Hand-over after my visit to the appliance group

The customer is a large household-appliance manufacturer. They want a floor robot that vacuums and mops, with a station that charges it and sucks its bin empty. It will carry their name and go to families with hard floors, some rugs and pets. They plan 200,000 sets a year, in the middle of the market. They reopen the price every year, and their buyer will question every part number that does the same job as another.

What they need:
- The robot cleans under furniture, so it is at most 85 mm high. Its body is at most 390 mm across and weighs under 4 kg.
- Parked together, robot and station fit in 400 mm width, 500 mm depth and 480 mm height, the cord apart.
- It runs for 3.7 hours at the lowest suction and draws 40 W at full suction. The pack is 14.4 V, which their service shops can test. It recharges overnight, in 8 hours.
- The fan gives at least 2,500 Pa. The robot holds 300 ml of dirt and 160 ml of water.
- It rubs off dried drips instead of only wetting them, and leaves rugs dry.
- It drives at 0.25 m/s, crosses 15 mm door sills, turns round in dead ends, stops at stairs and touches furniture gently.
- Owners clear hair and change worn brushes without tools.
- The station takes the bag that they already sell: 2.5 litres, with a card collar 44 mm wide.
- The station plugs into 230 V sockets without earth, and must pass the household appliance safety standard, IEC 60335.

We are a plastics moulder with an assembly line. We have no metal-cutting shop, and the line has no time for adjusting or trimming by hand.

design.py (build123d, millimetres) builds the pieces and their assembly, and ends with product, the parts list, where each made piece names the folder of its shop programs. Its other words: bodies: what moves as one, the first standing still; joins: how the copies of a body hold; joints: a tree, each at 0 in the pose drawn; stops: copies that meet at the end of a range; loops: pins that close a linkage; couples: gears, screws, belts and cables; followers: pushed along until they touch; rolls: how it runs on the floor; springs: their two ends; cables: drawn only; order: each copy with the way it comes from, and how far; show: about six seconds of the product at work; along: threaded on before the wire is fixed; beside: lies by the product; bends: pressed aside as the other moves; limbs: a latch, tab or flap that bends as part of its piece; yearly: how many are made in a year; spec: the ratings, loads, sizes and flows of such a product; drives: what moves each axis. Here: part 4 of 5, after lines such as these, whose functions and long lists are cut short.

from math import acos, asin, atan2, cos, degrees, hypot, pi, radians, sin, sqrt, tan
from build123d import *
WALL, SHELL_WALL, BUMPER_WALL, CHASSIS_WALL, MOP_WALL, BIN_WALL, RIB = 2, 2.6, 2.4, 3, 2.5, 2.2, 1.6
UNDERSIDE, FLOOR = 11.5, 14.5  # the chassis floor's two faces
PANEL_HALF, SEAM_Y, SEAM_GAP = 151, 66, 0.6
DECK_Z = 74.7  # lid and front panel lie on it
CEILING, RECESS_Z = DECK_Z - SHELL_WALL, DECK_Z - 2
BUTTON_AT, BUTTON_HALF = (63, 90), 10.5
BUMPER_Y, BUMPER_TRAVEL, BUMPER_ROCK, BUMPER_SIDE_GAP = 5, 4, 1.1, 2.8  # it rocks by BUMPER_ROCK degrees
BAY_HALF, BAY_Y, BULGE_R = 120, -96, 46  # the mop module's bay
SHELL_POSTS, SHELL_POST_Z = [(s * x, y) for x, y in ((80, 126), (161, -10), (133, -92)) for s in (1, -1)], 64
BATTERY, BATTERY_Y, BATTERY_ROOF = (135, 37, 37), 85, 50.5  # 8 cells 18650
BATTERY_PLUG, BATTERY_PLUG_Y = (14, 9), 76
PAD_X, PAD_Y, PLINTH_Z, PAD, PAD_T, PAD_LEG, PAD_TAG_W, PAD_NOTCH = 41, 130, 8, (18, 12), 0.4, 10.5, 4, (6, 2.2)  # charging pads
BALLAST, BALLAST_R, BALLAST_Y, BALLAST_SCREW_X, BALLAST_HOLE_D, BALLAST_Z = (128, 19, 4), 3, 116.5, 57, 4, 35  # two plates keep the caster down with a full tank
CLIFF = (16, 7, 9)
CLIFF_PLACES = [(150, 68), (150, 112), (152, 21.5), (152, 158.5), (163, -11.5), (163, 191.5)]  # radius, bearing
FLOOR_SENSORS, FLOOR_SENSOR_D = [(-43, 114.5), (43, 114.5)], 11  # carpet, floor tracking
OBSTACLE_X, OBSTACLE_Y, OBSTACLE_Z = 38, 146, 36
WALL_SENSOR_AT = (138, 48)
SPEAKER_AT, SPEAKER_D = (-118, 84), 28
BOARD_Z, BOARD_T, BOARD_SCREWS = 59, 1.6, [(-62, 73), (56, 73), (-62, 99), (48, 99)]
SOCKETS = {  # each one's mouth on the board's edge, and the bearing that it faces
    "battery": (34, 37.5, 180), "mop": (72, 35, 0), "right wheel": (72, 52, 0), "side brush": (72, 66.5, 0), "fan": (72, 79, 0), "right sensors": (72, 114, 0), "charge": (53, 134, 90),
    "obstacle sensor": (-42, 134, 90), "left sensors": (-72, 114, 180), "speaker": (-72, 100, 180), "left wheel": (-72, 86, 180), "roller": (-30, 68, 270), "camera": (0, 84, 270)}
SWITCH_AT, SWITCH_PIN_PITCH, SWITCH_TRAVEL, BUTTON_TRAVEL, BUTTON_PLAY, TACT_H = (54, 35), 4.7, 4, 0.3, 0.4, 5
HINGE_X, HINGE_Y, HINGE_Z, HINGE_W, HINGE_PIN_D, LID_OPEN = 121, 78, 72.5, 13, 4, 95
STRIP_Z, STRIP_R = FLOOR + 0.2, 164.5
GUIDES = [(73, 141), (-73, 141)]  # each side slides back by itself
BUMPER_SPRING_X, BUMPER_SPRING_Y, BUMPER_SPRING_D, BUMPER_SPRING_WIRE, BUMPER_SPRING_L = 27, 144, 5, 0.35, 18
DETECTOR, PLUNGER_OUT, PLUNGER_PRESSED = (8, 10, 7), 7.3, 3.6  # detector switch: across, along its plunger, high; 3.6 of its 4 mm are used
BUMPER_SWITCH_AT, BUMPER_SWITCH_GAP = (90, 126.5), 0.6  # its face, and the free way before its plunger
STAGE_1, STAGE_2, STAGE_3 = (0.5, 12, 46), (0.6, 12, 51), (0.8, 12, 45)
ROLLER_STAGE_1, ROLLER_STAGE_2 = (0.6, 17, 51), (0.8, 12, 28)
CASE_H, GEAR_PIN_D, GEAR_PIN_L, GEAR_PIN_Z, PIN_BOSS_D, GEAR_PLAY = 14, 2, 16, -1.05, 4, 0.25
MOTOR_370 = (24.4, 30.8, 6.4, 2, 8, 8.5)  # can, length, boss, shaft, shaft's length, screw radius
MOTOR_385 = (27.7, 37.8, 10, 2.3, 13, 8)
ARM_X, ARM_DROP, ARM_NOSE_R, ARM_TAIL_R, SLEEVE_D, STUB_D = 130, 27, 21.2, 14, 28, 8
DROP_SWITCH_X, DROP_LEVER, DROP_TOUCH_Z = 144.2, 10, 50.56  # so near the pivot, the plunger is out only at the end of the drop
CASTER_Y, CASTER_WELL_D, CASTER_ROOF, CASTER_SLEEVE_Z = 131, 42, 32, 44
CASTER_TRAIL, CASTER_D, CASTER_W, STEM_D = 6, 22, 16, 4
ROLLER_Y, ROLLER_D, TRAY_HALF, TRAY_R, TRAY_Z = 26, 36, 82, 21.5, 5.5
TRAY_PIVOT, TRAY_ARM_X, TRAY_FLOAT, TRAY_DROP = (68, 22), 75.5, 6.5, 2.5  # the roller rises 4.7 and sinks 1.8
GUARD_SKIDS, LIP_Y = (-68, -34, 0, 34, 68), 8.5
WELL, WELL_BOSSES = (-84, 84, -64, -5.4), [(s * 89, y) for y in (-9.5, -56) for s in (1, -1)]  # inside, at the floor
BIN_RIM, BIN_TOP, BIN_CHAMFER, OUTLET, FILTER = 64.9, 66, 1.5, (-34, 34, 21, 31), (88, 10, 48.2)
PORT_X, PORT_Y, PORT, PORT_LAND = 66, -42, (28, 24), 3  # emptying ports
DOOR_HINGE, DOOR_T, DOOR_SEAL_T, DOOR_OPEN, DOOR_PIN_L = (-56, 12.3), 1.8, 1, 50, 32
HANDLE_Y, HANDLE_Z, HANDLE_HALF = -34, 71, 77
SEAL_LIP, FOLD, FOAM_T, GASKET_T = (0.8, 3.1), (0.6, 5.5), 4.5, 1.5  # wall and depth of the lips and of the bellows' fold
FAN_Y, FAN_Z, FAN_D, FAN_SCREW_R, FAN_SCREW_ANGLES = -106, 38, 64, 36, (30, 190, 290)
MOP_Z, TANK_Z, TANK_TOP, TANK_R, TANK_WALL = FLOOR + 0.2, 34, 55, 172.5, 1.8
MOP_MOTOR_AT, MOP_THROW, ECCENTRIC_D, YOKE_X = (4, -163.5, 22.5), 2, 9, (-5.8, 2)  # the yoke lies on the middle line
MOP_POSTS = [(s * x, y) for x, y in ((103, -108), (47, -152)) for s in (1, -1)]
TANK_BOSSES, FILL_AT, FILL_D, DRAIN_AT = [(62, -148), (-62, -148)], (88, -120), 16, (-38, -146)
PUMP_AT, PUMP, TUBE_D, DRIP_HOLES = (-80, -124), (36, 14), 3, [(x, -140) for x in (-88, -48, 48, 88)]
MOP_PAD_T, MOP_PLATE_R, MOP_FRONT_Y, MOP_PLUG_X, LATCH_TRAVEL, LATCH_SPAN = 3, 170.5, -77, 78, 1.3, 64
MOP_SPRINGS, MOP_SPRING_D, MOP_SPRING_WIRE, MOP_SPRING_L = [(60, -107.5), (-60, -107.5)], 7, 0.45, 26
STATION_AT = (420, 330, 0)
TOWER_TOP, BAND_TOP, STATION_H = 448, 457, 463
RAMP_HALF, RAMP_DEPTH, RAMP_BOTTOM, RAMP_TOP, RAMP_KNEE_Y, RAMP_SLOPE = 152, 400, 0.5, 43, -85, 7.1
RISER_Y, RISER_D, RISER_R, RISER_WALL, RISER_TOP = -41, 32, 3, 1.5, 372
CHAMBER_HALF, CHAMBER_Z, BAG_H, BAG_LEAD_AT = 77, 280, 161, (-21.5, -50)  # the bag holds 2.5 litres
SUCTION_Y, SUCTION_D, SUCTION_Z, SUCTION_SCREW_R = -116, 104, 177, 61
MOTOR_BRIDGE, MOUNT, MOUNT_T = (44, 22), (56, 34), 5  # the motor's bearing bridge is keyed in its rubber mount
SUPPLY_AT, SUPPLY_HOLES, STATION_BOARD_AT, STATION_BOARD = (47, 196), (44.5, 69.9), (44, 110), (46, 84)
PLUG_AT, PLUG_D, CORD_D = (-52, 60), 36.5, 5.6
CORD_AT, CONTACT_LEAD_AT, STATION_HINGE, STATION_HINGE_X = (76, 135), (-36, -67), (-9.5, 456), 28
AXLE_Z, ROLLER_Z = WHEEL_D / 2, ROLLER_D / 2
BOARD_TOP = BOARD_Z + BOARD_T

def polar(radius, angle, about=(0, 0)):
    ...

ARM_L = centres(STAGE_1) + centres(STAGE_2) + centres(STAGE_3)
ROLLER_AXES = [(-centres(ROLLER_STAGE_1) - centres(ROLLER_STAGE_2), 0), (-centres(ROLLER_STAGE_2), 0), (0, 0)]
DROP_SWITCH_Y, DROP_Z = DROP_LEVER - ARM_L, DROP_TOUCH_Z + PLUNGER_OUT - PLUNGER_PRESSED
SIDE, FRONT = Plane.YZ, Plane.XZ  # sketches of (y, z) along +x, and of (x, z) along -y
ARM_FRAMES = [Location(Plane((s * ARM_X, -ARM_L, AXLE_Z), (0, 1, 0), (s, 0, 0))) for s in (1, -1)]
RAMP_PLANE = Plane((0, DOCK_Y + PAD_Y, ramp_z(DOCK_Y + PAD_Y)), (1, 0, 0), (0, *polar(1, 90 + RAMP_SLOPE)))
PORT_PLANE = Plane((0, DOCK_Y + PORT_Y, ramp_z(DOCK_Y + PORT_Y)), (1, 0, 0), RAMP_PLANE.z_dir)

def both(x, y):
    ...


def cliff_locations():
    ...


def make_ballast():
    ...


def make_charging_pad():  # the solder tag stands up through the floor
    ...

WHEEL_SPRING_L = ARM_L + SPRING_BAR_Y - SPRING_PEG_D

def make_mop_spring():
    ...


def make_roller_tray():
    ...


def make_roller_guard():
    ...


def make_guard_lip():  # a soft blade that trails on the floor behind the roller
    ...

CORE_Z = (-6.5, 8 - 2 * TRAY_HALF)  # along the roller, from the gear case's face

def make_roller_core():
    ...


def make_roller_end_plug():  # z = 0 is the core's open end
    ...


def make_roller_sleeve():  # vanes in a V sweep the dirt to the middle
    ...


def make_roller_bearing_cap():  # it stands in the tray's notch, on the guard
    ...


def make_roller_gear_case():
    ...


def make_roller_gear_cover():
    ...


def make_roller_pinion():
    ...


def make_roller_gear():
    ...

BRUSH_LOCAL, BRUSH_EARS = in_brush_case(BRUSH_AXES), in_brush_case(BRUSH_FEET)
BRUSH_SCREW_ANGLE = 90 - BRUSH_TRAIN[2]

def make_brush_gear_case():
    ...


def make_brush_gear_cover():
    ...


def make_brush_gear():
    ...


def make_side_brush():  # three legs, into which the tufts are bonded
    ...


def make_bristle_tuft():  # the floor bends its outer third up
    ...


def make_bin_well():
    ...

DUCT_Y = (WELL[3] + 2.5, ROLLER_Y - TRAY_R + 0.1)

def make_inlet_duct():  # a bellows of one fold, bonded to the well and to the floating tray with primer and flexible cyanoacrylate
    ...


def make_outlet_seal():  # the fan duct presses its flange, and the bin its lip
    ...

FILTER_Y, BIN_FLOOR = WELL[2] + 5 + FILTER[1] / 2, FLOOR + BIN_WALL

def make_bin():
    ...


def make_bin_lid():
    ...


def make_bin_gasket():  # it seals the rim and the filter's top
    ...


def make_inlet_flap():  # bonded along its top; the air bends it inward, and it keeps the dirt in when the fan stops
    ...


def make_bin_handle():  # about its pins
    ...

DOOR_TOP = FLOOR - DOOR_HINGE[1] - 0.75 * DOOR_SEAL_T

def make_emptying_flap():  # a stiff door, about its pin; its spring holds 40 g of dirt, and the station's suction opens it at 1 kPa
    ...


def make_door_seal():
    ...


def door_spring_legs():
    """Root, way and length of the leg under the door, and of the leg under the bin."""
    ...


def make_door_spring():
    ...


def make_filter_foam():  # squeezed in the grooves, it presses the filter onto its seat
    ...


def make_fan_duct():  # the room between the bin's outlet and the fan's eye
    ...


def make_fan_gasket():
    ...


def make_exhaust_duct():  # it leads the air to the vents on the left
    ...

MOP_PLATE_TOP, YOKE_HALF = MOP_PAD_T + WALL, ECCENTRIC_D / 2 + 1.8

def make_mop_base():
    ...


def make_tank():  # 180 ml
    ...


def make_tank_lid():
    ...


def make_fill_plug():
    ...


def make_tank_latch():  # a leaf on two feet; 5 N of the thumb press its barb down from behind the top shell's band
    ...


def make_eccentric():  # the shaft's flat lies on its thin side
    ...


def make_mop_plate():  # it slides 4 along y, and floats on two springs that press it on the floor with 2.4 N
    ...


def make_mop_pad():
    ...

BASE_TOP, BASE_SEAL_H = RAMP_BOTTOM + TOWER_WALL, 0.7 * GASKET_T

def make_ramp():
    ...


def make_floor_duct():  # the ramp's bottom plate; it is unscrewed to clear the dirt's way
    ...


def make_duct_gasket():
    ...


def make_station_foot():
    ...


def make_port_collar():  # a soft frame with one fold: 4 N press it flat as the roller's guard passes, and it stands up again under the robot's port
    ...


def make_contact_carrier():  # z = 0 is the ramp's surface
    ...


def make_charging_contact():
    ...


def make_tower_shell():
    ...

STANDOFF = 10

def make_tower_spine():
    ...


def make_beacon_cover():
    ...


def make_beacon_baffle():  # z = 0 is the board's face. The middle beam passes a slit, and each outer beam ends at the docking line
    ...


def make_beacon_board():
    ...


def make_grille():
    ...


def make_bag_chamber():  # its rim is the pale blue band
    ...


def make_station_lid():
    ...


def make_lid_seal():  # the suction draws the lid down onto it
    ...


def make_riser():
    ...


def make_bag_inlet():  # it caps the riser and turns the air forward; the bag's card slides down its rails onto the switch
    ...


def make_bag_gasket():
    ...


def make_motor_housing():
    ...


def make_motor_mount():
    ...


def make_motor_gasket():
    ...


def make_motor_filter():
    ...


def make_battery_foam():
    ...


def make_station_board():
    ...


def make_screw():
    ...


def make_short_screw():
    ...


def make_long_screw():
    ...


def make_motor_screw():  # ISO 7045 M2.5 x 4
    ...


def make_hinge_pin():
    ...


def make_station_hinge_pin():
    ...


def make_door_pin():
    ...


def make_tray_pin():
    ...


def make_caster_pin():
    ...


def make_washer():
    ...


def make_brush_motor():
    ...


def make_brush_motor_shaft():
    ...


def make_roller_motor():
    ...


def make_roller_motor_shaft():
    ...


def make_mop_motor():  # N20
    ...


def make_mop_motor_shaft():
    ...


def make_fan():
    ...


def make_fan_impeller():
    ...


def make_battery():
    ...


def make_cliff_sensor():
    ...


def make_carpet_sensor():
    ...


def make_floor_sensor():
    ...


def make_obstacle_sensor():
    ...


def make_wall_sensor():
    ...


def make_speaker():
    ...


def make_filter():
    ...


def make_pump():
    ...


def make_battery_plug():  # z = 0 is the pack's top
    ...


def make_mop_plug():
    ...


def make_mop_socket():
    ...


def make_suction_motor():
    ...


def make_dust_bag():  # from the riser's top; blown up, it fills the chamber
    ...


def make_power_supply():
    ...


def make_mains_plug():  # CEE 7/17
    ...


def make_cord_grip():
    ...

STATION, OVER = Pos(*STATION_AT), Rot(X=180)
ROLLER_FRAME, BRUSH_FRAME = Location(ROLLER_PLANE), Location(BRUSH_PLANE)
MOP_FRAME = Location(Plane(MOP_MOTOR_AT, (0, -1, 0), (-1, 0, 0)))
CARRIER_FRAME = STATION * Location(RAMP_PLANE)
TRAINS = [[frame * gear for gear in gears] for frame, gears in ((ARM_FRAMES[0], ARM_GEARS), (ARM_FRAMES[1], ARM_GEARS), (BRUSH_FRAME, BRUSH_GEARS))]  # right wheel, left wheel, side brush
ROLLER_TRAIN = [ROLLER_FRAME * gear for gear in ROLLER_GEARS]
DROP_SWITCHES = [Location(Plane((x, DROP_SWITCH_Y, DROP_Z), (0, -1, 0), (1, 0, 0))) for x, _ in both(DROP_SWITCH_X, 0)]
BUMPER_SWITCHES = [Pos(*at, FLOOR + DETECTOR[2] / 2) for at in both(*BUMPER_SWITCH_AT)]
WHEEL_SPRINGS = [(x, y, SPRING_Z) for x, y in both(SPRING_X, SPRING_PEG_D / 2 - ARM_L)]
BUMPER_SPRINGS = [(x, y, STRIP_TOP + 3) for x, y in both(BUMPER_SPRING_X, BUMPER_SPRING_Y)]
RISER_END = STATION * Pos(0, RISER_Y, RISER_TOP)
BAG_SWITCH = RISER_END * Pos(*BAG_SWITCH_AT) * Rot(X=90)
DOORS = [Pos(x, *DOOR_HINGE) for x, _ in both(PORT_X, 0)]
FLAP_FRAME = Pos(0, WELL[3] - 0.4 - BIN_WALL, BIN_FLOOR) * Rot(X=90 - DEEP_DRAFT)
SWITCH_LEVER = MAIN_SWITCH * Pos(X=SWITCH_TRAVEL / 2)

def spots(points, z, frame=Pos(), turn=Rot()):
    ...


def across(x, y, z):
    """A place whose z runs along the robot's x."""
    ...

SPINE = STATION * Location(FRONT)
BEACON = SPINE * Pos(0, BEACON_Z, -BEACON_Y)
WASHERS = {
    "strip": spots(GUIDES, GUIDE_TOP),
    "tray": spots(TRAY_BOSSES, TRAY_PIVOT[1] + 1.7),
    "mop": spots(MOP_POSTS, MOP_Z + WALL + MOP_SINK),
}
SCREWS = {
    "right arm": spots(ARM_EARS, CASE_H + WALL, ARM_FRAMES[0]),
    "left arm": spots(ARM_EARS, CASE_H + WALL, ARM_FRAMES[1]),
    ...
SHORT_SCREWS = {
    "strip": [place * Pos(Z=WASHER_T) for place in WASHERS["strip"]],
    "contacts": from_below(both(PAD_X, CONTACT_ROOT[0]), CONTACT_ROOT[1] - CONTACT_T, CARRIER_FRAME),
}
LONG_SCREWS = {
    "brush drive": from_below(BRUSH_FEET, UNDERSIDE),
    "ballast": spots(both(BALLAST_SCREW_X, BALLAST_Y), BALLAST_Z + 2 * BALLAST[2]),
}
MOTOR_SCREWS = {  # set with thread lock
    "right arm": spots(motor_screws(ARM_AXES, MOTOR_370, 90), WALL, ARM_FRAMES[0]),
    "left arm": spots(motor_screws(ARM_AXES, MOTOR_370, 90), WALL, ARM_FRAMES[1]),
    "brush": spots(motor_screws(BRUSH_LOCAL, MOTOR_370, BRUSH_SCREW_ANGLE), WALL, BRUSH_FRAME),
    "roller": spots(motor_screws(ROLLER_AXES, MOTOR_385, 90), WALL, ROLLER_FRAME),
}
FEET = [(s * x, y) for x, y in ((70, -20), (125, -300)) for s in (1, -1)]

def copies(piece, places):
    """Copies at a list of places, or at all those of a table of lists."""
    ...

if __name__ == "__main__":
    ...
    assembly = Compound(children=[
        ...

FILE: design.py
        across(-12, CASTER_Y - CASTER_TRAIL, CASTER_D / 2) * make_caster_pin(),  # Caster pin-1
        Pos() * make_roller_tray(),  # Roller tray-1
        *copies(make_tray_pin(), [across(x - 5, *TRAY_PIVOT) for x, _ in both(TRAY_ARM_X + 3.5, 0)]),  # Tray pin
        Pos() * make_roller_guard(),  # Roller guard-1
        Pos(Y=LIP_Y) * make_guard_lip(),  # Guard lip-1
        ROLLER_FRAME * make_roller_core(),  # Roller core-1
        ROLLER_FRAME * make_roller_sleeve(),  # Roller sleeve-1
        ROLLER_FRAME * Pos(Z=CORE_Z[1]) * make_roller_end_plug(),  # Roller end plug-1
        across(TRAY_HALF - 4, ROLLER_Y, ROLLER_Z) * make_roller_bearing_cap(),  # Roller bearing cap-1
        ROLLER_FRAME * make_roller_gear_case(),  # Roller gear case-1

        ROLLER_FRAME * make_roller_gear_cover(),  # Roller gear cover-1
        ROLLER_TRAIN[2] * make_roller_gear(),  # Roller gear-1
        ROLLER_TRAIN[0] * make_roller_pinion(),  # Roller pinion-1
        ROLLER_FRAME * Pos(*ROLLER_AXES[0]) * make_roller_motor(),  # Roller motor-1
        ROLLER_TRAIN[0] * make_roller_motor_shaft(),  # Roller motor shaft-1
        BRUSH_FRAME * make_brush_gear_case(),  # Brush gear case-1
        BRUSH_FRAME * make_brush_gear_cover(),  # Brush gear cover-1
        BRUSH_FRAME * make_brush_gear(),  # Brush gear-1
        BRUSH_FRAME * Pos(*BRUSH_LOCAL[0]) * Rot(Z=BRUSH_SCREW_ANGLE - 90) * make_brush_motor(),  # Brush motor-1
        TRAINS[2][0] * make_brush_motor_shaft(),  # Brush motor shaft-1
        BRUSH_FRAME * make_side_brush(),  # Side brush-1
        *copies(make_bristle_tuft(), [BRUSH_FRAME * Rot(Z=120 * k) for k in range(3)]),  # Bristle tuft
        Pos() * make_bin_well(),  # Bin well-1
        Location(Plane((0, DUCT_Y[0], 0), (-1, 0, 0), (0, 1, 0))) * make_inlet_duct(),  # Inlet duct-1
        Location(FRONT.offset(2.5 - WELL[2])) * make_outlet_seal(),  # Outlet seal-1
        Pos() * make_bin(),  # Bin-1
        Pos() * make_bin_lid(),  # Bin lid-1
        Pos(Z=BIN_TOP - GASKET_T) * make_bin_gasket(),  # Bin gasket-1
        FLAP_FRAME * make_inlet_flap(),  # Inlet flap-1
        Pos(0, HANDLE_Y, HANDLE_Z) * make_bin_handle(),  # Bin handle-1
        *copies(make_hinge_pin(), [across(x - 4, HANDLE_Y, HANDLE_Z) for x, _ in both(HANDLE_HALF - 0.6, 0)]),  # Hinge pin
        *copies(make_station_hinge_pin(), [STATION * across(x - 6, *STATION_HINGE) for x, _ in both(STATION_HINGE_X + 3, 0)]),  # Station hinge pin
        *copies(make_emptying_flap(), DOORS),  # Emptying flap
        *copies(make_door_seal(), [door * Pos(Z=DOOR_TOP) for door in DOORS]),  # Door seal
        *copies(make_door_spring(), [door * Location(SIDE) for door in DOORS]),  # Door spring
        *copies(make_door_pin(), [door * across(-DOOR_PIN_L / 2, 0, 0) for door in DOORS]),  # Door pin
        Pos(0, FILTER_Y, BIN_FLOOR) * make_filter(),  # Filter-1
        Location(FRONT.offset(-FILTER_Y - FILTER[1] / 2 - FOAM_T)) * Pos(Y=BIN_FLOOR + FILTER[2] / 2) * make_filter_foam(),  # Filter foam-1
        Pos() * make_fan_duct(),  # Fan duct-1
        Pos(0, FAN_Y, FAN_Z) * make_fan_gasket(),  # Fan gasket-1
        Pos(0, FAN_Y, FAN_Z) * make_fan(),  # Fan-1
        Pos(0, FAN_Y, FAN_Z) * make_fan_impeller(),  # Fan impeller-1
        Pos() * make_exhaust_duct(),  # Exhaust duct-1
        Pos() * make_mop_base(),  # Mop base-1
        Pos() * make_tank(),  # Tank-1
        Pos() * make_tank_lid(),  # Tank lid-1
        Pos() * make_tank_latch(),  # Tank latch-1
        Pos(*FILL_AT, TANK_TOP + WALL) * make_fill_plug(),  # Fill plug-1
        MOP_FRAME * make_mop_motor(),  # Mop motor-1
        MOP_FRAME * make_mop_motor_shaft(),  # Mop motor shaft-1
        MOP_FRAME * make_eccentric(),  # Eccentric-1
        Pos() * make_mop_plate(),  # Mop plate-1
        Pos() * make_mop_pad(),  # Mop pad-1
        *copies(make_mop_spring(), spots(MOP_SPRINGS, MOP_PLATE_TOP)),  # Mop spring
        Pos(*PUMP_AT, MOP_Z + WALL) * make_pump(),  # Pump-1
        Pos(MOP_PLUG_X, BAY_Y + 6, FLOOR) * make_mop_plug(),  # Mop plug-1
        Pos(MOP_PLUG_X, BAY_Y - 1.5, 21) * make_mop_socket(),  # Mop socket-1
        Pos(0, BATTERY_Y, UNDERSIDE + 1 + BATTERY[2] / 2) * make_battery(),  # Battery-1
        Pos(0, BATTERY_PLUG_Y, BATTERY_ROOF - 1) * make_battery_plug(),  # Battery plug-1
        Pos(0, BATTERY_Y + 4, BATTERY_ROOF - 1) * make_battery_foam(),  # Battery foam-1
        *copies(make_charging_pad(), spots(both(PAD_X, PAD_Y), PLINTH_Z - PAD_T)),  # Charging pad
        *copies(make_ballast(), [Pos(0, BALLAST_Y, BALLAST_Z + k * BALLAST[2]) for k in (0, 1)]),  # Ballast
        *copies(make_cliff_sensor(), [place * Pos(Z=FLOOR) for place in cliff_locations()]),  # Cliff sensor
        Pos(*FLOOR_SENSORS[0], FLOOR) * make_carpet_sensor(),  # Carpet sensor-1
        Pos(*FLOOR_SENSORS[1], FLOOR) * make_floor_sensor(),  # Floor sensor-1
        Pos(0, OBSTACLE_Y, OBSTACLE_Z) * make_obstacle_sensor(),  # Obstacle sensor-1
        *copies(make_wall_sensor(), [Pos(*at, SHELL_POST_Z) * Rot(Z=180 * k) for k, at in enumerate(both(*WALL_SENSOR_AT))]),  # Wall sensor
        Pos(*SPEAKER_AT, FLOOR) * make_speaker(),  # Speaker-1
        STATION * make_ramp(),  # Ramp-1
        STATION * make_floor_duct(),  # Floor duct-1
        STATION * Pos(Z=BASE_TOP) * make_duct_gasket(),  # Duct gasket-1
        *copies(make_station_foot(), spots(FEET, 0, STATION)),  # Station foot
        *copies(make_port_collar(), spots(both(PORT_X, 0), 0, STATION * Location(PORT_PLANE))),  # Port collar
        CARRIER_FRAME * make_contact_carrier(),  # Contact carrier-1
        *copies(make_charging_contact(), spots(both(PAD_X, 0), 0, CARRIER_FRAME)),  # Charging contact
        STATION * make_tower_spine(),  # Tower spine-1
        STATION * make_tower_shell(),  # Tower shell-1
        STATION * make_beacon_cover(),  # Beacon cover-1
        BEACON * make_beacon_baffle(),  # Beacon baffle-1
        BEACON * Pos(Z=-BOARD_T) * make_beacon_board(),  # Beacon board-1
        STATION * make_grille(),  # Grille-1
        STATION * make_bag_chamber(),  # Bag chamber-1
        STATION * make_station_lid(),  # Station lid-1
        STATION * Pos(Z=BAND_TOP) * make_lid_seal(),  # Lid seal-1
        STATION * Pos(0, RISER_Y, RAMP_TOP) * make_riser(),  # Riser-1
        RISER_END * make_bag_inlet(),  # Bag inlet-1
        RISER_END * Location(FRONT.offset(RISER_D / 2 + 1.7)) * make_bag_gasket(),  # Bag gasket-1
        STATION * make_motor_housing(),  # Motor housing-1
        STATION * Pos(0, SUCTION_Y, SUCTION_Z + WALL) * make_motor_mount(),  # Motor mount-1
        STATION * Pos(0, SUCTION_Y, SUCTION_Z + WALL + MOUNT_T) * make_suction_motor(),  # Suction motor-1
        STATION * Pos(0, SUCTION_Y, CHAMBER_Z - 5) * make_motor_gasket(),  # Motor gasket-1
        STATION * Pos(0, SUCTION_Y, CHAMBER_Z + WALL) * make_motor_filter(),  # Motor filter-1
        RISER_END * make_dust_bag(),  # Dust bag-1
        SPINE * Pos(*SUPPLY_AT, STANDOFF) * make_power_supply(),  # Power supply-1
        SPINE * Pos(*STATION_BOARD_AT, STANDOFF) * make_station_board(),  # Station board-1
        SPINE * Pos(*CORD_AT) * OVER * make_cord_grip(),  # Cord grip-1
        STATION * Pos(*PLUG_AT) * make_mains_plug(),  # Mains plug-1
        *copies(make_screw(), SCREWS),  # Screw
        *copies(make_short_screw(), SHORT_SCREWS),  # Short screw
        *copies(make_long_screw(), LONG_SCREWS),  # Long screw
        *copies(make_motor_screw(), MOTOR_SCREWS),  # Motor screw
        *copies(make_washer(), WASHERS),  # Washer
    ])


# ================================================================ Product

X, Y, Z = (1, 0, 0), (0, 1, 0), (0, 0, 1)
LEFT, BACK, DOWN = (-1, 0, 0), (0, -1, 0), (0, 0, -1)
WHITE, BLACK, DARK, SMOKE, NATURAL = "#f5f5f4 plastic", "#1c1c1e plastic", "#0e0e10 plastic", "#3a3a3e plastic", "#ece8da plastic"


def made(material, finish, *names, **words):
    return {name: {"folder": name.lower().replace(" ", "_"), "material": material, "finish": finish, **words} for name in names}


def bought(what, finish, grams, material, **words):
    return {"bought": what, "finish": finish, "grams": grams, "material": material, **words}


def motor_pair(name, what, sizes, grams):
    holes_in_face = [{"male": False, "d": 2.5, "pitch": 0.45, "from": [0, s * sizes[5], 0], "to": [0, s * sizes[5], -3]} for s in (1, -1)]
    return {name: bought(what, "zinc steel", grams, "steel", threads=holes_in_face), name + " shaft": bought(what, "steel", 1.2, "steel")}


def numbered(piece, table, group):
    """The names of the copies that one entry of a table of places gives."""
    first = sum(len(table[key]) for key in list(table)[:list(table).index(group)])
    return [f"{piece}-{first + k + 1}" for k in range(len(table[group]))]


def several(piece, count, first=1):
    return [f"{piece}-{k}" for k in range(first, first + count)]


def screws(group):
    return numbered("Screw", SCREWS, group)


def put(names, way=Z, travel=90, **words):
    return {"put": [names] if isinstance(names, str) else names, "from": way, "travel": travel, **words}


def group(name, first, *steps):
    return {"group": name, "steps": [{"put": [first] if isinstance(first, str) else first}, *steps]}


def hinge(name, on, at, axis, **words):
    return {"name": name, "type": "hinge", "on": on, "moves": name, "at": list(at.position if isinstance(at, Location) else at), "axis": axis, **words}


def slide(name, on, at, axis, travel, **words):
    return {**hinge(name, on, at, axis, **words), "type": "slide", "range": travel}


def mesh(pinion_joint, wheel_joint, stage, pinion, wheel):
    return {"follows": pinion_joint, "drive": wheel_joint, "ratio": -stage[2] / stage[1], "between": [pinion, wheel]}


def stop(joint, at, *between):
    return {"joint": joint, "at": at, "between": between}


def in_station(x, y, z):
    return [STATION_AT[0] + x, STATION_AT[1] + y, z]


TUFTS, PANES = several("Bristle tuft", 3), ["Side window right-1", "Side window left-1", "Front window-1"]
DETECTOR_UNIT, START_UNIT = "detector switch with sprung plunger, 4 mm travel, 5 V 0.1 A", "tact switch 6 x 6 x 5, 1.6 N"
MAIN_UNIT, MOP_UNIT = "power slide switch, changeover, 5 A, 12.7 x 6.9", "brushed gear motor with 12 x 10 metal gearbox, 12 V, 480 rpm, 6 mN m, with suppression capacitor"
FAN_UNIT = "brushless fan motor with centrifugal impeller and scroll, 14.4 V 25 W, 25000 rpm, 3000 Pa, with driver and speed output"

pieces = {
    **made("ABS", WHITE, "Top shell", "Lid", "Button", "Bumper", "Bumper strip", "Bin handle", "Ramp", "Floor duct", "Station lid"),
    **made("ABS V0", WHITE, "Tower spine", "Tower shell", "Grille"),
    **made("ABS", BLACK, "Chassis", "Bottom cover", "Arm case right", "Arm case left", "Arm cover", "Rim", "Wheel housing right", "Wheel housing left", "Roller tray", "Roller core",
           "Bin well", "Fan duct", "Exhaust duct", "Mop plate", "Contact carrier", "Bag inlet", "Emptying flap", "Beacon baffle"),
    **made("ABS", "#a9cfee plastic", "Camera bezel"),
    **made("ABS V0", "#cfe0f2 plastic", "Bag chamber"),
    **made("ABS", "#c8282d plastic", "Switch slider"),
    **made("ABS", SMOKE, "Roller guard", "Mop base", "Tank", "Tank lid"),
    **made("ABS", BLACK, "Tank latch"),
    **made("PP V0", BLACK, "Motor housing"),
    **made("PC", DARK, "Camera mask", "Side window right", "Side window left", "Front window", "Beacon cover"),
    **made("PC", WHITE, "Lid hinge", "Front panel"),  # the open lid bears on both
    **made("PC", "clear", "Lens cover", "Bin", "Bin lid"),
    **made("acetal (POM)", NATURAL, "Motor pinion", "Second gear", "Roller end plug", "Eccentric"),
    **made("acetal (POM)", SMOKE, "Caster roller"),
    **made("acetal (POM)", BLACK, "Roller gear case", "Roller gear cover", "Brush gear case", "Brush gear cover"),
    **made("PA6", NATURAL, "First gear", "Wheel gear", "Roller pinion", "Roller gear", "Brush gear"),
    **made("PA6", BLACK, "Caster fork", "Roller bearing cap", "Side brush"),
    **made("TPE", "black rubber", "Tyre"),
    **made("rubber NR", "black rubber", "Motor mount"),
    **made("TPE", "#6d8fb0 rubber", "Roller sleeve"),
    **made("rubber EPDM", "dark grey rubber", "Guard lip", "Station foot"),
    **made("rubber EPDM", "grey rubber", "Outlet seal", "Inlet flap"),
    **made("TPE", "grey rubber", "Inlet duct"),  # 20 Shore A, so that the tray floats
    **made("rubber EPDM", "#f0f0ee rubber", "Port collar"),
    **made("silicone", "#2f5fc4 rubber", "Fill plug"),
    **made("foam", "dark grey foam", "Filter foam", "Fan gasket", "Battery foam", "Lid seal", "Bag gasket", "Motor gasket", "Motor filter", "Bin gasket", "Door seal", "Duct gasket"),
    **made("felt", "light grey felt", "Mop pad"),  # microfibre
    **made("PVC", "grey plastic", "Riser"),
    **made("cold-heading steel C10C", "zinc steel", "Axle", "Caster stem"),
    **made("spring steel", "steel", "Wheel spring", "Bumper spring"),
    **made("stainless steel 304", "steel", "Mop spring", "Door spring"),
    **made("steel DC01", "zinc steel", "Ballast"),
    **made("brass C260", "nickel", "Charging pad"),
    **made("phosphor bronze", "nickel", "Charging contact", flexible=True),
    **made("FR4", "green circuit board", "Main board", "Station board", "Beacon board"),
    **motor_pair("Wheel motor", "small brushed DC motor 370, 12 V, 6000 rpm, 4.5 mN m, with knurled shaft, magnetic encoder and suppression capacitors", MOTOR_370, 54),
    **motor_pair("Brush motor", "small brushed DC motor 370, 12 V, 9500 rpm, 3 mN m, with knurled shaft and suppression capacitors", MOTOR_370, 49),
    **motor_pair("Roller motor", "small brushed DC motor 385, 12 V, 9500 rpm, 8 mN m, with knurled shaft and suppression capacitors", MOTOR_385, 74),
    "Mop motor": bought(MOP_UNIT, "zinc steel", 8.5, "steel"), "Mop motor shaft": bought(MOP_UNIT, "steel", 0.8, "steel"),
    "Fan": bought(FAN_UNIT, BLACK, 85, "PBT"), "Fan impeller": bought(FAN_UNIT, "grey plastic", 25, "PBT"),
    "Detector switch": bought(DETECTOR_UNIT, BLACK, 1, "PBT"), "Detector plunger": bought(DETECTOR_UNIT, NATURAL, 0.1, "POM"),
    "Start switch": bought(START_UNIT, "zinc steel", 0.3, "PBT"), "Start switch plunger": bought(START_UNIT, BLACK, 0.05, "POM"),
    "Main switch": bought(MAIN_UNIT, "zinc steel", 1.5, "zinc steel"), "Main switch lever": bought(MAIN_UNIT, BLACK, 0.3, "POM"),
    "Battery": bought("lithium-ion battery pack 14.4 V 5.2 Ah, 8 cells 18650, with protection board, thermistor and contact pads", "#2a62c9 plastic", 400, "lithium-ion cells"),
    "Camera": bought("wide-angle camera module, 3.3 V", "#15181f plastic", 6, "plastic"),
    "Obstacle sensor": bought("infrared line obstacle sensor module with dock receivers, 3.3 V", BLACK, 14, "plastic"),
    "Wall sensor": bought("infrared distance sensor module, 3.3 V", BLACK, 3, "plastic"),
    "Cliff sensor": bought("infrared reflective cliff sensor module, 3.3 V", DARK, 2, "plastic"),
    "Carpet sensor": bought("ultrasonic transducer 300 kHz, 3.3 V module", "aluminium", 2, "aluminium"),
    "Floor sensor": bought("optical floor-tracking sensor module, 3.3 V", BLACK, 2, "plastic"),
    "Speaker": bought("voice loudspeaker 28 mm, 8 ohm, 1 W", "zinc steel", 5.5, "zinc steel"),
    "Pump": bought("miniature diaphragm water pump 12 V 0.6 W, 20 ml/min", "grey plastic", 16, "plastic"),
    "Battery plug": bought("battery blade connector with sprung contacts, 3 poles, 10 A", BLACK, 1.5, "PBT"),
    "Mop plug": bought("spring-pin connector, 4 poles, 2 A", BLACK, 2, "PBT"),
    "Mop socket": bought("contact plate for spring pins, 4 poles, 2 A", "brass", 1, "PBT"),
    "Filter": bought("pleated high-efficiency filter 88 x 48 x 10", "white paper", 12, "paper"),
    "Bristle tuft": bought("tuft of nylon bristles, 0.2 mm filament", BLACK, 0.4, "nylon bristles", flexible=True),
    "Suction motor": bought("vacuum cleaner motor with fan, 230 V 1300 W, with thermal cut-out, thermal fuse and X2 suppression capacitor", "zinc steel", 1100, "steel"),
    "Power supply": bought("open frame power supply 230 V to 20 V, 25 W, constant current from 1.25 A, with fuse", "green circuit board", 68, "circuit board"),
    "Dust bag": bought("self-sealing dust bag 2.5 l with card collar", "white fabric", 25, "fabric"),
    "Mains plug": bought("moulded two-pin mains plug, 250 V 16 A, on a round cord 2 x 0.75 mm2", BLACK, 28, "PVC"),
    "Cord grip": bought("strain relief bushing, hole 11.1 x 10, round cord 5.6", BLACK, 1.4, "pa6"),
    "Axle bush": bought("sintered bronze bush 6 x 10 x 6", "bronze", 2, "sintered bronze"),
    "Axle end bush": bought("sintered bronze bush 4 x 8 x 4", "bronze", 1, "sintered bronze"),
    **{name: bought(f"knurled steel pin {size}", "steel", grams, "steel") for name, size, grams in (
        ("Hinge pin", "2 x 8", 0.2), ("Station hinge pin", "2 x 12", 0.3), ("Door pin", "2 x 32", 0.8), ("Tray pin", "3 x 10", 0.55), ("Caster pin", "3 x 24", 1.3))},
    "Washer": bought("large or penny washer ISO7093 M3, 9 x 0.8, zinc steel", "zinc steel", 0.35, "steel"),
    "Screw": {"bought": "TAPPING 2.9x9.5"}, "Short screw": {"bought": "TAPPING 2.9x6.5"}, "Long screw": {"bought": "TAPPING 2.9x16"}, "Motor screw": {"bought": "ISO7045 M2.5x4"},
    "Gear pin": {"bought": "ISO2338 2x16"},
}
bodies, joints, joins, couples, stops, followers, springs, drives, wheel_steps = {"frame": ["Chassis-1"]}, [], [], [], [], [], [], [], []


def spur_train(k, name, on, axis, case, shaft, output):
    """The motor's pinion and the two compound gears of one 61:1 train."""
    pinion, first, second, pins = f"Motor pinion-{k}", f"First gear-{k}", f"Second gear-{k}", several("Gear pin", 2, 2 * k - 1)
    names = [f"{name} rotor", f"{name} first gear", f"{name} second gear", name]
    bodies.update(zip(names, ([shaft, pinion], [first], [second])))
    joints.extend(hinge(joint, on, place * Pos(Z=CASE_H / 2), axis) for joint, place in zip(names, TRAINS[k - 1]))
    couples.extend([mesh(names[2], name, STAGE_3, second, output), mesh(names[1], names[2], STAGE_2, first, second), mesh(names[0], names[1], STAGE_1, pinion, first)])
    joins.extend([[pinion, shaft, "press"], *[[pin, case, "press"] for pin in pins]])
    return pinion, first, second, pins


for k, side, out, inward in ((1, "right", X, LEFT), (2, "left", LEFT, X)):
    arm, wheel, case, housing, switch = f"{side} arm", f"{side} wheel", f"Arm case {side}-1", f"Wheel housing {side}-1", f"{side} drop switch"
    cover, motor, shaft, gear, axle, bush, end_bush, rim, tyre, spring = (f"{piece}-{k}" for piece in (
        "Arm cover", "Wheel motor", "Wheel motor shaft", "Wheel gear", "Axle", "Axle bush", "Axle end bush", "Rim", "Tyre", "Wheel spring"))
    detector, plunger, face_screws = f"Detector switch-{k + 2}", f"Detector plunger-{k + 2}", numbered("Motor screw", MOTOR_SCREWS, arm)
    joints.append(hinge(arm, "frame", ARM_FRAMES[k - 1], X, range=[-ARM_DROP, 0], lifted=True, holds_by="load"))  # the floor holds the wheel up; off it, the spring drops it
    pinion, first, second, pins = spur_train(k, wheel, arm, X, case, shaft, gear)
    bodies.update({arm: [case, cover, motor, bush, end_bush, *pins, *face_screws, *screws(arm)], wheel: [axle, rim, tyre, gear], switch: [plunger]})
    joints.append(slide(switch, "frame", DROP_SWITCHES[k - 1], DOWN, [PLUNGER_PRESSED - BUMPER_TRAVEL, PLUNGER_PRESSED]))
    followers.append({"joint": switch, "between": [plunger, cover], "toward": 1})
    joins += [[bush, case, "press"], [end_bush, cover, "press"], [rim, axle, "press"], [gear, axle, "press"], [tyre, rim, "overmould"], [detector, housing, "glue"]]
    stops += [stop(arm, 0, case, housing), stop(arm, -ARM_DROP, case, housing)]
    x, y, z = WHEEL_SPRINGS[k - 1]
    springs.append({"copy": spring, "from": [arm, [x, y, z]], "to": ["frame", [x, y + WHEEL_SPRING_L, z]]})
    drives.append({"joint": wheel, "by": [motor, shaft], "rated": 0.22, "peak": 1, "speed": 490})
    wheel_steps += [
        group(f"{side} tyre", rim, put(tyre, inward, 30), put(axle, inward, 45)),
        group(f"{side} arm cover", cover, put(end_bush, inward, 10)),
        group(f"{side} arm", case, put(bush, inward, 12), put(pins, out, 20), put([motor, shaft], inward, 25), put(face_screws, out, 20), put(pinion, out, 15), put(f"@{side} tyre", inward, 40),
              put(gear, out, 20), put(first, out, 20), put(second, out, 20), put(f"@{side} arm cover", out, 15), put(screws(arm), out, 15)),
        put(f"@{side} arm"),
        group(f"{side} housing", housing, put([detector, plunger], Z, 20)), put(f"@{side} housing"),
    ]

_, _, _, brush_pins = spur_train(3, "side brush", "frame", Z, "Brush gear case-1", "Brush motor shaft-1", "Brush gear-1")
for k, side in ((1, "right"), (2, "left")):
    x, y, z = BUMPER_SPRINGS[k - 1]
    springs.append({"copy": f"Bumper spring-{k}", "from": ["frame", [x, y, z]], "to": ["bumper", [x, y + BUMPER_SPRING_L, z]]})
    bodies[f"{side} bumper switch"] = [f"Detector plunger-{k}"]
    joints.append(slide(f"{side} bumper switch", "frame", BUMPER_SWITCHES[k - 1], Y, [-BUMPER_TRAVEL, 0]))
    followers.append({"joint": f"{side} bumper switch", "between": [f"Detector plunger-{k}", "Bumper strip-1"], "toward": 1})
    door, (x, y), pin = f"{side} door", MOP_SPRINGS[k - 1], f"Door pin-{k}"
    springs.append({"copy": f"Mop spring-{k}", "from": ["mop plate", [x, y, MOP_PLATE_TOP]], "to": ["frame", [x, y, MOP_PLATE_TOP + MOP_SPRING_L]]})
    bodies[door] = [f"Emptying flap-{k}", f"Door seal-{k}"]
    joints.append(hinge(door, "frame", DOORS[k - 1], LEFT, range=[0, DOOR_OPEN], lifted=True))  # it opens into the station's port
    stops += [stop(door, 0, f"Door seal-{k}", "Bin-1"), stop(door, DOOR_OPEN, f"Emptying flap-{k}", "Bin-1")]
    joins += [[f"Door seal-{k}", f"Emptying flap-{k}", "glue"], [pin, "Bin-1", "press"]]
    tips = [list((DOORS[k - 1] * Location(SIDE) * Pos(root + way * length)).position) for root, way, length in door_spring_legs()]
    springs.append({"copy": f"Door spring-{k}", "from": [door, tips[0]], "to": ["frame", tips[1]]})

bodies.update({
    "side brush": ["Brush gear-1", "Side brush-1", *TUFTS],
    "roller tray": ["Roller tray-1", "Roller guard-1", "Guard lip-1", "Roller bearing cap-1", "Roller gear case-1", "Roller gear cover-1", "Roller motor-1", "Gear pin-7",
                    *several("Tray pin", 2), *screws("roller cover"), *screws("roller case"), *numbered("Motor screw", MOTOR_SCREWS, "roller")],
    "roller": ["Roller gear-1", "Roller core-1", "Roller sleeve-1", "Roller end plug-1"],
    "roller second gear": ["Second gear-4"],
    "roller rotor": ["Roller motor shaft-1", "Roller pinion-1"],
    "caster": ["Caster fork-1", "Caster stem-1", "Caster pin-1"],
    "caster roller": ["Caster roller-1"],
    "fan": ["Fan impeller-1"],
    "mop crank": ["Mop motor shaft-1", "Eccentric-1"],
    "mop plate": ["Mop plate-1", "Mop pad-1", *screws("mop"), *numbered("Washer", WASHERS, "mop")],
    "bumper": ["Bumper-1", "Bumper strip-1", *PANES, *screws("bumper")],
    "lid": ["Lid-1", *several("Lid hinge", 2)],
    "button": ["Button-1"],
    "start switch": ["Start switch plunger-1"],
    "main switch": ["Main switch lever-1", "Switch slider-1"],
    "bin handle": ["Bin handle-1"],
    "station lid": ["Station lid-1", "Lid seal-1"],
    "bag switch": ["Detector plunger-5"],
})
joints += [
    hinge("roller tray", "frame", (0, *TRAY_PIVOT), X, range=[-TRAY_FLOAT, TRAY_DROP], lifted=True, holds_by="load"),  # its weight presses the roller on the floor
    hinge("roller", "roller tray", ROLLER_TRAIN[2], X),
    hinge("roller second gear", "roller tray", ROLLER_TRAIN[1], X),
    hinge("roller rotor", "roller tray", ROLLER_TRAIN[0], X),
    hinge("caster", "frame", (0, CASTER_Y, CASTER_ROOF), Z),
    hinge("caster roller", "caster", (0, CASTER_Y - CASTER_TRAIL, CASTER_D / 2), X),
    hinge("fan", "frame", (0, FAN_Y, FAN_Z + 24), Z),
    hinge("mop crank", "frame", MOP_MOTOR_AT, X),
    slide("mop plate", "frame", (0, MOP_POSTS[0][1], MOP_Z), Y, [-MOP_THROW - 0.15, MOP_THROW + 0.15]),
    {**hinge("bumper", "frame", (0, GUIDES[0][1], STRIP_Z), Y), "type": "turn-slide", "about": Z, "range": {"slide": [-BUMPER_TRAVEL, 0], "turn": [-BUMPER_ROCK, BUMPER_ROCK]},
     "after": {"bumper.slide": -BUMPER_TRAVEL / 2}},  # a hit from one side rocks it, and trips the switch on that side
    hinge("lid", "frame", (0, HINGE_Y, HINGE_Z), LEFT, range=[0, LID_OPEN], holds_by="hand"),
    slide("button", "frame", (*BUTTON_AT, DECK_Z), Z, [-BUTTON_TRAVEL, BUTTON_PLAY]),
    slide("start switch", "frame", (*BUTTON_AT, BOARD_TOP + 3), Z, [-BUTTON_TRAVEL, 0]),
    slide("main switch", "frame", SWITCH_LEVER * Pos(Z=6), X, [-SWITCH_TRAVEL, 0], after={"lid": LID_OPEN}, holds_by=["Main switch lever-1", "Main switch-1"]),
    hinge("bin handle", "frame", (0, HANDLE_Y, HANDLE_Z), LEFT, range=[0, 180], after={"lid": LID_OPEN}, holds_by="hand"),
    hinge("station lid", "station", in_station(0, *STATION_HINGE), LEFT, range=[0, LID_OPEN], holds_by="hand"),
    slide("bag switch", "station", BAG_SWITCH, Z, [PLUNGER_PRESSED - BUMPER_TRAVEL, PLUNGER_PRESSED]),
]
followers += [{"joint": "start switch", "between": ["Start switch plunger-1", "Button-1"], "toward": 1}, {"joint": "bag switch", "between": ["Detector plunger-5", "Dust bag-1"], "toward": 1}]
couples += [mesh("roller second gear", "roller", ROLLER_STAGE_2, "Second gear-4", "Roller gear-1"), mesh("roller rotor", "roller second gear", ROLLER_STAGE_1, "Roller pinion-1", "Second gear-4")]
stops += [
    stop("roller tray", TRAY_DROP, "Roller tray-1", "Chassis-1"), stop("roller tray", -TRAY_FLOAT, "Roller tray-1", "Chassis-1"),
    stop("bumper.slide", 0, "Bumper strip-1", "Chassis-1"), stop("bumper.slide", -BUMPER_TRAVEL, "Bumper strip-1", "Chassis-1"), stop("bumper.slide", -BUMPER_TRAVEL, "Bumper-1", "Top shell-1"),
    stop("lid", 0, "Lid-1", "Top shell-1"), stop("lid", LID_OPEN, "Lid hinge-1", "Front panel-1"),
    stop("button", BUTTON_PLAY, "Button-1", "Front panel-1"), stop("bin handle", 0, "Bin handle-1", "Bin lid-1"),
    stop("station lid", 0, "Lid seal-1", "Bag chamber-1"), stop("station lid", LID_OPEN, "Station lid-1", "Tower spine-1"),
]
drives += [
    {"joint": "roller", "by": ["Roller motor-1", "Roller motor shaft-1"], "rated": 0.048, "peak": 0.14, "speed": 7200},
    {"joint": "side brush", "by": ["Brush motor-1", "Brush motor shaft-1"], "rated": 0.13, "peak": 0.45, "speed": 900},
    {"joint": "mop crank", "by": ["Mop motor-1", "Mop motor shaft-1"], "rated": 0.006, "peak": 0.025, "speed": 2880},
    {"joint": "fan", "by": ["Fan-1", "Fan impeller-1"], "rated": 0.007, "peak": 0.014, "speed": 150000},
]
SOCKETED = [*several("Cliff sensor", 6), "Carpet sensor-1", "Floor sensor-1", "Speaker-1", "Mop plug-1"]
for how, host, names in (
    ("glue", "Chassis-1", [*SOCKETED, *several("Detector switch", 2), *several("Charging pad", 2), "Battery plug-1"]),
    ("glue", "Battery-1", ["Battery foam-1"]),
    ("glue", "Top shell-1", ["Camera bezel-1", "Camera mask-1"]),
    ("glue", "Camera mask-1", ["Lens cover-1"]),
    ("weld", "Lid-1", several("Lid hinge", 2)),
    ("glue", "Bumper-1", PANES),
    ("solder", "Main board-1", ["Start switch-1", "Main switch-1"]),
    ("glue", "Main switch lever-1", ["Switch slider-1"]),
    ("press", "Caster fork-1", ["Caster stem-1", "Caster pin-1"]),
    ("press", "Roller tray-1", several("Tray pin", 2)),
    ("snap", "Roller tray-1", ["Roller guard-1"]),
    ("glue", "Roller guard-1", ["Guard lip-1"]),
    ("overmould", "Roller core-1", ["Roller sleeve-1"]),
    ("press", "Roller core-1", ["Roller end plug-1"]),
    ("press", "Roller gear case-1", ["Gear pin-7"]),
    ("press", "Roller motor shaft-1", ["Roller pinion-1"]),
    ("glue", "Side brush-1", TUFTS),
    ("snap", "Brush gear-1", ["Side brush-1"]),
    ("glue", "Bin well-1", ["Inlet duct-1", "Outlet seal-1"]),
    ("rests", "Chassis-1", ["Bin-1"]),
    ("rests", "Bin-1", ["Filter foam-1"]),  # and is squeezed in its grooves
    ("snap", "Bin-1", ["Bin lid-1"]),
    ("glue", "Bin-1", ["Inlet flap-1"]),
    ("glue", "Bin lid-1", ["Bin gasket-1"]),
    ("press", "Bin lid-1", several("Hinge pin", 2)),
    ("glue", "Fan duct-1", ["Fan gasket-1"]),
    ("weld", "Tank-1", ["Tank lid-1"]),
    ("weld", "Tank lid-1", ["Tank latch-1"]),
    ("snap", "Top shell-1", ["Tank latch-1"]),
    ("press", "Tank lid-1", ["Fill plug-1"]),
    ("press", "Mop motor shaft-1", ["Eccentric-1"]),
    ("glue", "Mop base-1", ["Pump-1", "Mop socket-1"]),
    ("glue", "Mop plate-1", ["Mop pad-1"]),  # hook and loop
    ("weld", "Ramp-1", ["Contact carrier-1"]),
    ("glue", "Ramp-1", [*several("Port collar", 2), "Riser-1"]),
    ("glue", "Floor duct-1", [*several("Station foot", 4), "Duct gasket-1"]),
    ("glue", "Riser-1", ["Bag inlet-1", "Bag chamber-1"]),
    ("glue", "Bag inlet-1", ["Bag gasket-1", "Detector switch-5"]),
    ("glue", "Station lid-1", ["Lid seal-1"]),
    ("press", "Bag chamber-1", several("Station hinge pin", 2)),
    ("glue", "Suction motor-1", ["Motor gasket-1"]),
    ("rests", "Bag chamber-1", ["Motor filter-1", "Dust bag-1"]),
    ("snap", "Tower spine-1", ["Cord grip-1"]),
):
    joins += [[name, host, how] for name in names]

DRIVE = 240
CARRIER_DOWN = list(-RAMP_PLANE.z_dir)
robot_steps = [
    {"put": ["Chassis-1"]},
    put(SOCKETED), put([*several("Charging pad", 2), "Battery plug-1"], DOWN, 50),
    group("caster", "Caster fork-1", put("Caster roller-1", DOWN, 30), put("Caster pin-1", X, 35)),
    put("@caster", DOWN, 40), put("Caster stem-1"),
    put("Bumper strip-1"), put(numbered("Washer", WASHERS, "strip")), put(numbered("Short screw", SHORT_SCREWS, "strip")), put(several("Bumper spring", 2)),
    *[put([f"Detector switch-{k}", f"Detector plunger-{k}"]) for k in (1, 2)],
    group("roller drive", "Roller gear case-1", put("Gear pin-7", LEFT, 20), put(["Roller motor-1", "Roller motor shaft-1"], X, 25),
          put(numbered("Motor screw", MOTOR_SCREWS, "roller"), LEFT, 20), put("Roller pinion-1", LEFT, 15), put("Roller gear-1", LEFT, 35), put("Second gear-4", LEFT, 20),
          put("Roller gear cover-1", LEFT, 15), put(screws("roller cover"), LEFT, 15)),
    group("roller", "Roller core-1", put("Roller sleeve-1", LEFT, 160), put("Roller end plug-1", X, 15), put("Roller bearing cap-1", X, 15)),
    group("guard", "Roller guard-1", put("Guard lip-1", DOWN, 10)),
    group("tray", "Roller tray-1", put("Tray pin-1", X, 15), put("Tray pin-2", LEFT, 15), put("@roller", DOWN, 45), put("@roller drive", LEFT, 50), put(screws("roller case"), LEFT, 30)),
    put("@tray"), put(numbered("Washer", WASHERS, "tray")), put(screws("tray")), put("@guard", DOWN, 25),
    *wheel_steps,

    group("well", "Bin well-1", put("Inlet duct-1", Y, 15), put("Outlet seal-1", BACK, 15)), put("@well"),
    group("fan", "Fan duct-1", put("Fan gasket-1", Z, 10), put(["Fan-1", "Fan impeller-1"], Z, 20), put(screws("fan"), Z, 40)), put("@fan"), put("Exhaust duct-1"),
    put(screws("floor"), DOWN, 20), put(several("Wheel spring", 2), Z, 20),
    group("brush drive", "Brush gear case-1", put(brush_pins, DOWN, 20), put(["Brush motor-1", "Brush motor shaft-1"], Z, 20), put(numbered("Motor screw", MOTOR_SCREWS, "brush"), DOWN, 20),
          put("Motor pinion-3", DOWN, 20), put("Brush gear-1", DOWN, 20), put("First gear-3", DOWN, 20), put("Second gear-3", DOWN, 20), put("Brush gear cover-1", DOWN, 30)),
    put("@brush drive"), put(numbered("Long screw", LONG_SCREWS, "brush drive"), DOWN, 25),
    put(["Ballast-1", "Obstacle sensor-1"]), put("Ballast-2"), put(numbered("Long screw", LONG_SCREWS, "ballast") + screws("obstacle sensor")),
    group("board", "Main board-1", put(["Start switch-1", "Start switch plunger-1"], Z, 10), put(["Main switch-1", "Main switch lever-1"], Z, 10), put("Switch slider-1", Z, 10)),
    put("@board"), put(screws("board")),
    group("bin lid", "Bin lid-1", put("Bin handle-1", Z, 15), put("Hinge pin-1", X, 12), put("Hinge pin-2", LEFT, 12), put("Bin gasket-1", DOWN, 25)),
    *[group(f"door {k}", f"Emptying flap-{k}", put(f"Door seal-{k}", Z, 10)) for k in (1, 2)],
    group("bin", "Bin-1", put("@door 1", DOWN, 10), put("@door 2", DOWN, 10), put(several("Door spring", 2), DOWN, 10), put("Door pin-1", X, 40), put("Door pin-2", LEFT, 40),
          put("Inlet flap-1", Z, 50), put("Filter-1", Z, 55), put("Filter foam-1", Z, 55), put("@bin lid", Z, 25)), put("@bin"),
    group("lid", "Lid-1", put(several("Lid hinge", 2), DOWN, 10)),
    group("top", "Top shell-1", put(["Camera-1", *several("Wall sensor", 2)], DOWN, 25), put(screws("camera") + screws("wall sensors"), DOWN, 35),
          put("Camera mask-1", Z, 10), put("Camera bezel-1", Z, 10), put("Lens cover-1", Z, 10), put("@lid", Z, 30), put("Button-1", Z, 20), put("Front panel-1", Z, 20), put(screws("panel"), DOWN, 20)),
    put("@top"), put(screws("shell"), DOWN, 70),
    group("bumper", "Bumper-1", put(PANES[0], LEFT, 15), put(PANES[1], X, 15), put(PANES[2], BACK, 15)), put("@bumper"), put(screws("bumper"), DOWN, 70),
    group("battery", "Battery-1", put("Battery foam-1", Z, 10)), put("@battery", DOWN, 50),
    put("Bottom cover-1", DOWN, 20), put(screws("cover"), DOWN, 20),
    group("side brush", "Side brush-1", put(TUFTS, DOWN, 10)), put("@side brush", DOWN, 15),
    group("mop drive", ["Mop motor-1", "Mop motor shaft-1"], put("Eccentric-1", LEFT, 12)),
    group("tank", "Tank-1", put("Tank lid-1", Z, 10), put(["Tank latch-1", "Fill plug-1"], Z, 10)),
    group("mop", "Mop base-1", put(several("Mop spring", 2), DOWN, 35), put("Mop plate-1", DOWN, 35), put(numbered("Washer", WASHERS, "mop"), Z, 25), put(screws("mop"), Z, 30), put("@mop drive", Z, 25), put(["Pump-1", "Mop socket-1"], Z, 25),
          put("@tank", Z, 25), put(screws("tank"), DOWN, 25), put("Mop pad-1", DOWN, 10)),
    put("@mop", BACK, 120),
]
station_steps = [
    group("carrier", "Contact carrier-1", put(several("Charging contact", 2), CARRIER_DOWN, 20), put(numbered("Short screw", SHORT_SCREWS, "contacts"), CARRIER_DOWN, 15)),
    group("spine", "Tower spine-1", put(["Power supply-1", "Station board-1"], BACK, 130), put(screws("station boards"), BACK, 130), put("Cord grip-1", Y, 15)),
    group("suction unit", "Grille-1", put("Motor housing-1", Z, 40), put(screws("grille"), Z, 110), put("Motor mount-1", Z, 110), put("Suction motor-1", Z, 110), put("Motor gasket-1", Z, 20),
          put("Bag chamber-1", Z, 20), put(screws("motor housing"), Z, 190)),
    group("station lid", "Station lid-1", put("Lid seal-1", DOWN, 10)),
    group("bottom plate", "Floor duct-1", put("Duct gasket-1", Z, 35)),
    group("beacon", "Beacon cover-1", put("Beacon baffle-1", Y, 60), put("Beacon board-1", Y, 60), put(screws("beacon"), Y, 60)),
    group("inlet", "Bag inlet-1", put("Bag gasket-1", BACK, 20), put(["Detector switch-5", "Detector plunger-5"], Z, 50)),
    group("station", "Ramp-1", put("@carrier", DOWN, 50), put(several("Port collar", 2), list(RAMP_PLANE.z_dir), 20), put("@spine", Y, 140), put(screws("spine"), DOWN, 50),
          put("@bottom plate", DOWN, 50), put(screws("floor duct"), DOWN, 40), put(several("Station foot", 4), DOWN, 10),
          put("@suction unit", BACK, 200), put(screws("chamber"), BACK, 15), put("@beacon", BACK, 90), put(screws("beacon cover"), Y, 80),
          put("Riser-1", Z, 430), put("@inlet", Z, 110), put("Tower shell-1", BACK, 140), put(screws("tower shell"), Y, 140),
          put("Motor filter-1", Z, 190), put("Dust bag-1", Z, 190), put("@station lid", Z, 20), put("Station hinge pin-1", X, 16), put("Station hinge pin-2", LEFT, 16)),
    put("@station", X, 50), put("Mains plug-1", Y, 50),
]
STATION_COPIES = [name for entry in station_steps[:-2] for step in entry["steps"] for name in step["put"] if name[0] != "@"]

bodies["station"] = [name for name in STATION_COPIES if name not in bodies["station lid"] + bodies["bag switch"]] + ["Mains plug-1"]
joints.append(slide("station", "frame", STATION_AT, Y, [-DRIVE, 0], loose=True))

# Rails, robot: the pack gives 14.4 V (12 to 16.8), 2.8 A at full suction, where the controller holds the robot to 40 W, and 8 A with every motor at its limit, through a 10 A fuse and a transistor that the main switch turns on;
#   a step-down converter makes 3.3 V, 2 A from it. The charging pads bring 20 V from the station to a CN3704 charger (16.8 V, 1 A, with the pack's thermistor), which feeds the pack ahead of the main switch.
# Wheel motors: a DRV8870 bridge each, limited to 1.5 A; two bundles of three cores carry the motor and its encoder. The bridge brakes by shorting the motor.
# Roller motor: a DRV8870 at 2.2 A. Side brush motor: a DRV8870 at 1 A. Two wires each.
# Fan: its own driver, 1.8 A; four cores for supply, speed command and speed signal. Mop motor and pump: a transistor each, through the four spring pins.
# Cliff, wall, carpet and floor sensors, bumper and wheel-drop switches: controller inputs, on one loom for each side. A dropped wheel or the start key stops the drives; the main switch cuts them.
# The wall sensors are plugged from the side, before the bumper goes on
# Obstacle sensor: serial, four cores. Camera: a flat cable to the vision module, with a loop that lets the top shell stand 70 above its place. Speaker: a PAM8302 amplifier.
# Rails, station: 230 V through an 8 A fuse to the 20 V, 1.25 A supply, and through a 16 A relay with a varistor to the suction motor (5.7 A, with 0.33 uF across its leads); 5 V for its timer, which switches the three beacons (20 V, 8 mA each) through four cores.
RED_WIRE, BLACK_WIRE, LOOM, TUBE = "red plastic", "black plastic", "grey plastic", "clear"
cables = []


def cable(d, finish, *points, first="frame", body="frame"):
    """A cable through points, heading from the one before to the one after; first is the body that it starts on."""
    points = [Vector(*p) for p in points]
    ways = [((points[min(k + 1, len(points) - 1)] - p).normalized() if k < len(points) - 1 else Vector()) + ((p - points[k - 1]).normalized() if k else Vector()) for k, p in enumerate(points)]
    through = [[body if k else first, [round(v, 1) for v in p], [round(v, 2) for v in way.normalized()]] for k, (p, way) in enumerate(zip(points, ways))]
    cables.append({"d": d, "finish": finish, "through": through})


def pair(d, *points, **on):
    """A red and a black wire side by side."""
    points = [Vector(*p) for p in points]
    aside = [(b - a).cross(Vector(0.1, 0.2, 1)).normalized() * d / 2 for a, b in zip([points[0], *points], [*points[1:], points[-1]])]
    for s, finish in ((1, RED_WIRE), (-1, BLACK_WIRE)):
        cable(d, finish, *[p + s * shift for p, shift in zip(points, aside)], **on)


def into(socket, high=2.6, run=7):
    """The last two points of a cable that ends in a socket of the main board."""
    x, y, bearing = SOCKETS[socket]
    return [(*polar(reach, bearing, (x, y)), BOARD_TOP + high) for reach in (run, -4)]


def sided(s, *points):
    return [(s * x, y, z) for x, y, z in points]


pair(1.8, (3, BATTERY_PLUG_Y, BATTERY_ROOF + 4), (8, 74, 56.4), (14, 66, 56.6), (16, 46, 60), *into("battery", 3.2))
cable(0.3, "#c88a2a plastic", (0, SEAM_Y - 9, RECESS_Z - 9.6), (0, 45, 64), (0, 27, 63.5), (0, 21, 58.5), (0, 27, 53.5), (0, 50, 55), (0, 70, 58.5), *into("camera", 1, 3))
ENCODER = (ARM_X - MOTOR_370[1] - 4.1, -ARM_L, AXLE_Z + 10)
pair(1.6, ENCODER, (94, -52, 51), (91, -36, 55), (91, 0, 57), (87, 40, 61), *into("right wheel"), first="right arm")
pair(1.6, *sided(-1, ENCODER, (95, -52, 51), (96, -36, 56), (101, 0, 60), (102.2, 24, 62), (102.4, 44, 63), (102, 62, 63), (92, 81, 63)), *into("left wheel"), first="left arm")
for s, finish in ((1, RED_WIRE), (-1, BLACK_WIRE)):
    x, y, z = (ROLLER_FRAME * Pos(ROLLER_AXES[0][0] - s * 10, 0, -MOTOR_385[1] - 3)).position
    cable(1.4, finish, (x, y, z), (x + 7, y + 1, z + 1), (-30 + s, 55, 61 + s), *into("roller", run=4), first="roller tray")
    x, y, z = (BRUSH_FRAME * Pos(*polar(s * 8.8, BRUSH_SCREW_ANGLE - 90, BRUSH_LOCAL[0]), -MOTOR_370[1] - 3)).position
    cable(1.2, finish, (x, y, z), (x - 4, y + 2, z + 1), (86, 66.5, 67), *into("side brush"))
pair(1.6, (16, FAN_Y, 63.5), (24, FAN_Y + 2, 63.5), (50, -98, 63.5), (82, -80, 63.5), (94, -60, 63), (95, -10, 63), (88, 40, 56), (86, 66, 56), (85, 76, 60), *into("fan", run=5))
pair(1.6, (MOP_PLUG_X, -89, 29.5), (80, -86, 38), (92, -76, 50), (99, -58, 55), (98, -10, 54), (90, 22, 59), *into("mop"))
cable(1.8, LOOM, (-26, 150, 51), (-31, 150, 56), (-40, 147, 61.5), *into("obstacle sensor", 2.2, 5))
pair(1, (*SPEAKER_AT, 19.5), (-116, 86, 30), (-100, 98, 50), (-88, 100, 60), *into("speaker", 2.2))
for s, side, finish, tag_way in ((1, "right", RED_WIRE, [(42, 127, 26), (47, 135, 40)]), (-1, "left", BLACK_WIRE, [(-40, 127, 27), (-32, 133, 42), (0, 138, 49), (36, 139, 50)])):
    cable(1.4, finish, (s * PAD_X, PAD_Y - PAD[1] / 2 + 0.2, PLINTH_Z + PAD_LEG - PAD_T), *tag_way, (52, 144, 55), *into("charge", run=5))
    socket = into(f"{side} sensors", 2.2)
    from_front, from_side = sided(s, (66, 123, 49), (80, 115, 52.5), (85, 114, 57.6)) + socket, sided(s, (124, 82, 46), (110, 100, 49), (92, 112, 58)) + socket
    cliffs = [(*polar(*place), FLOOR + CLIFF[2]) for place in CLIFF_PLACES[::2]]
    cable(1.4, LOOM, *sided(s, cliffs[0], (57, 137, 34)), *from_front)
    cable(1.4, LOOM, *sided(s, (*FLOOR_SENSORS[1], FLOOR + (12 if s > 0 else 9)), (44, 119, 30.5), (48, 127, 33), (55, 131, 42)), *from_front)
    pair(1, *sided(s, (BUMPER_SWITCH_AT[0], BUMPER_SWITCH_AT[1] - DETECTOR[1], FLOOR + 5), (86, 113.5, 21), (81, 113, 28), (78, 114, 42)), *from_front[1:])
    cable(1.4, LOOM, *sided(s, cliffs[1], (140, 60, 35), (134, 70, 43)), *from_side)
    cable(1.4, LOOM, *sided(s, cliffs[2], (158, -30, 33), (153.5, -18, 40), (153.4, 0, 40), (154, 28, 36), (152, 44, 33), (144, 59, 36), (134, 70, 43)), *from_side)
    cable(1.4, LOOM, *sided(s, (WALL_SENSOR_AT[0] + 5, WALL_SENSOR_AT[1], 50), (137, 51, 50), (131, 64, 48)), *from_side)
    pair(1, *sided(s, (DROP_SWITCH_X, DROP_SWITCH_Y, DROP_Z + DETECTOR[1]), (DROP_SWITCH_X, DROP_SWITCH_Y + 1, 68.4), (143, -36, 69.6), (141, 7, 69.6), (137, 26, 69.8), (131.5, 40, 69.3), (130.5, 49, 62), (131, 62, 50)), *from_side)
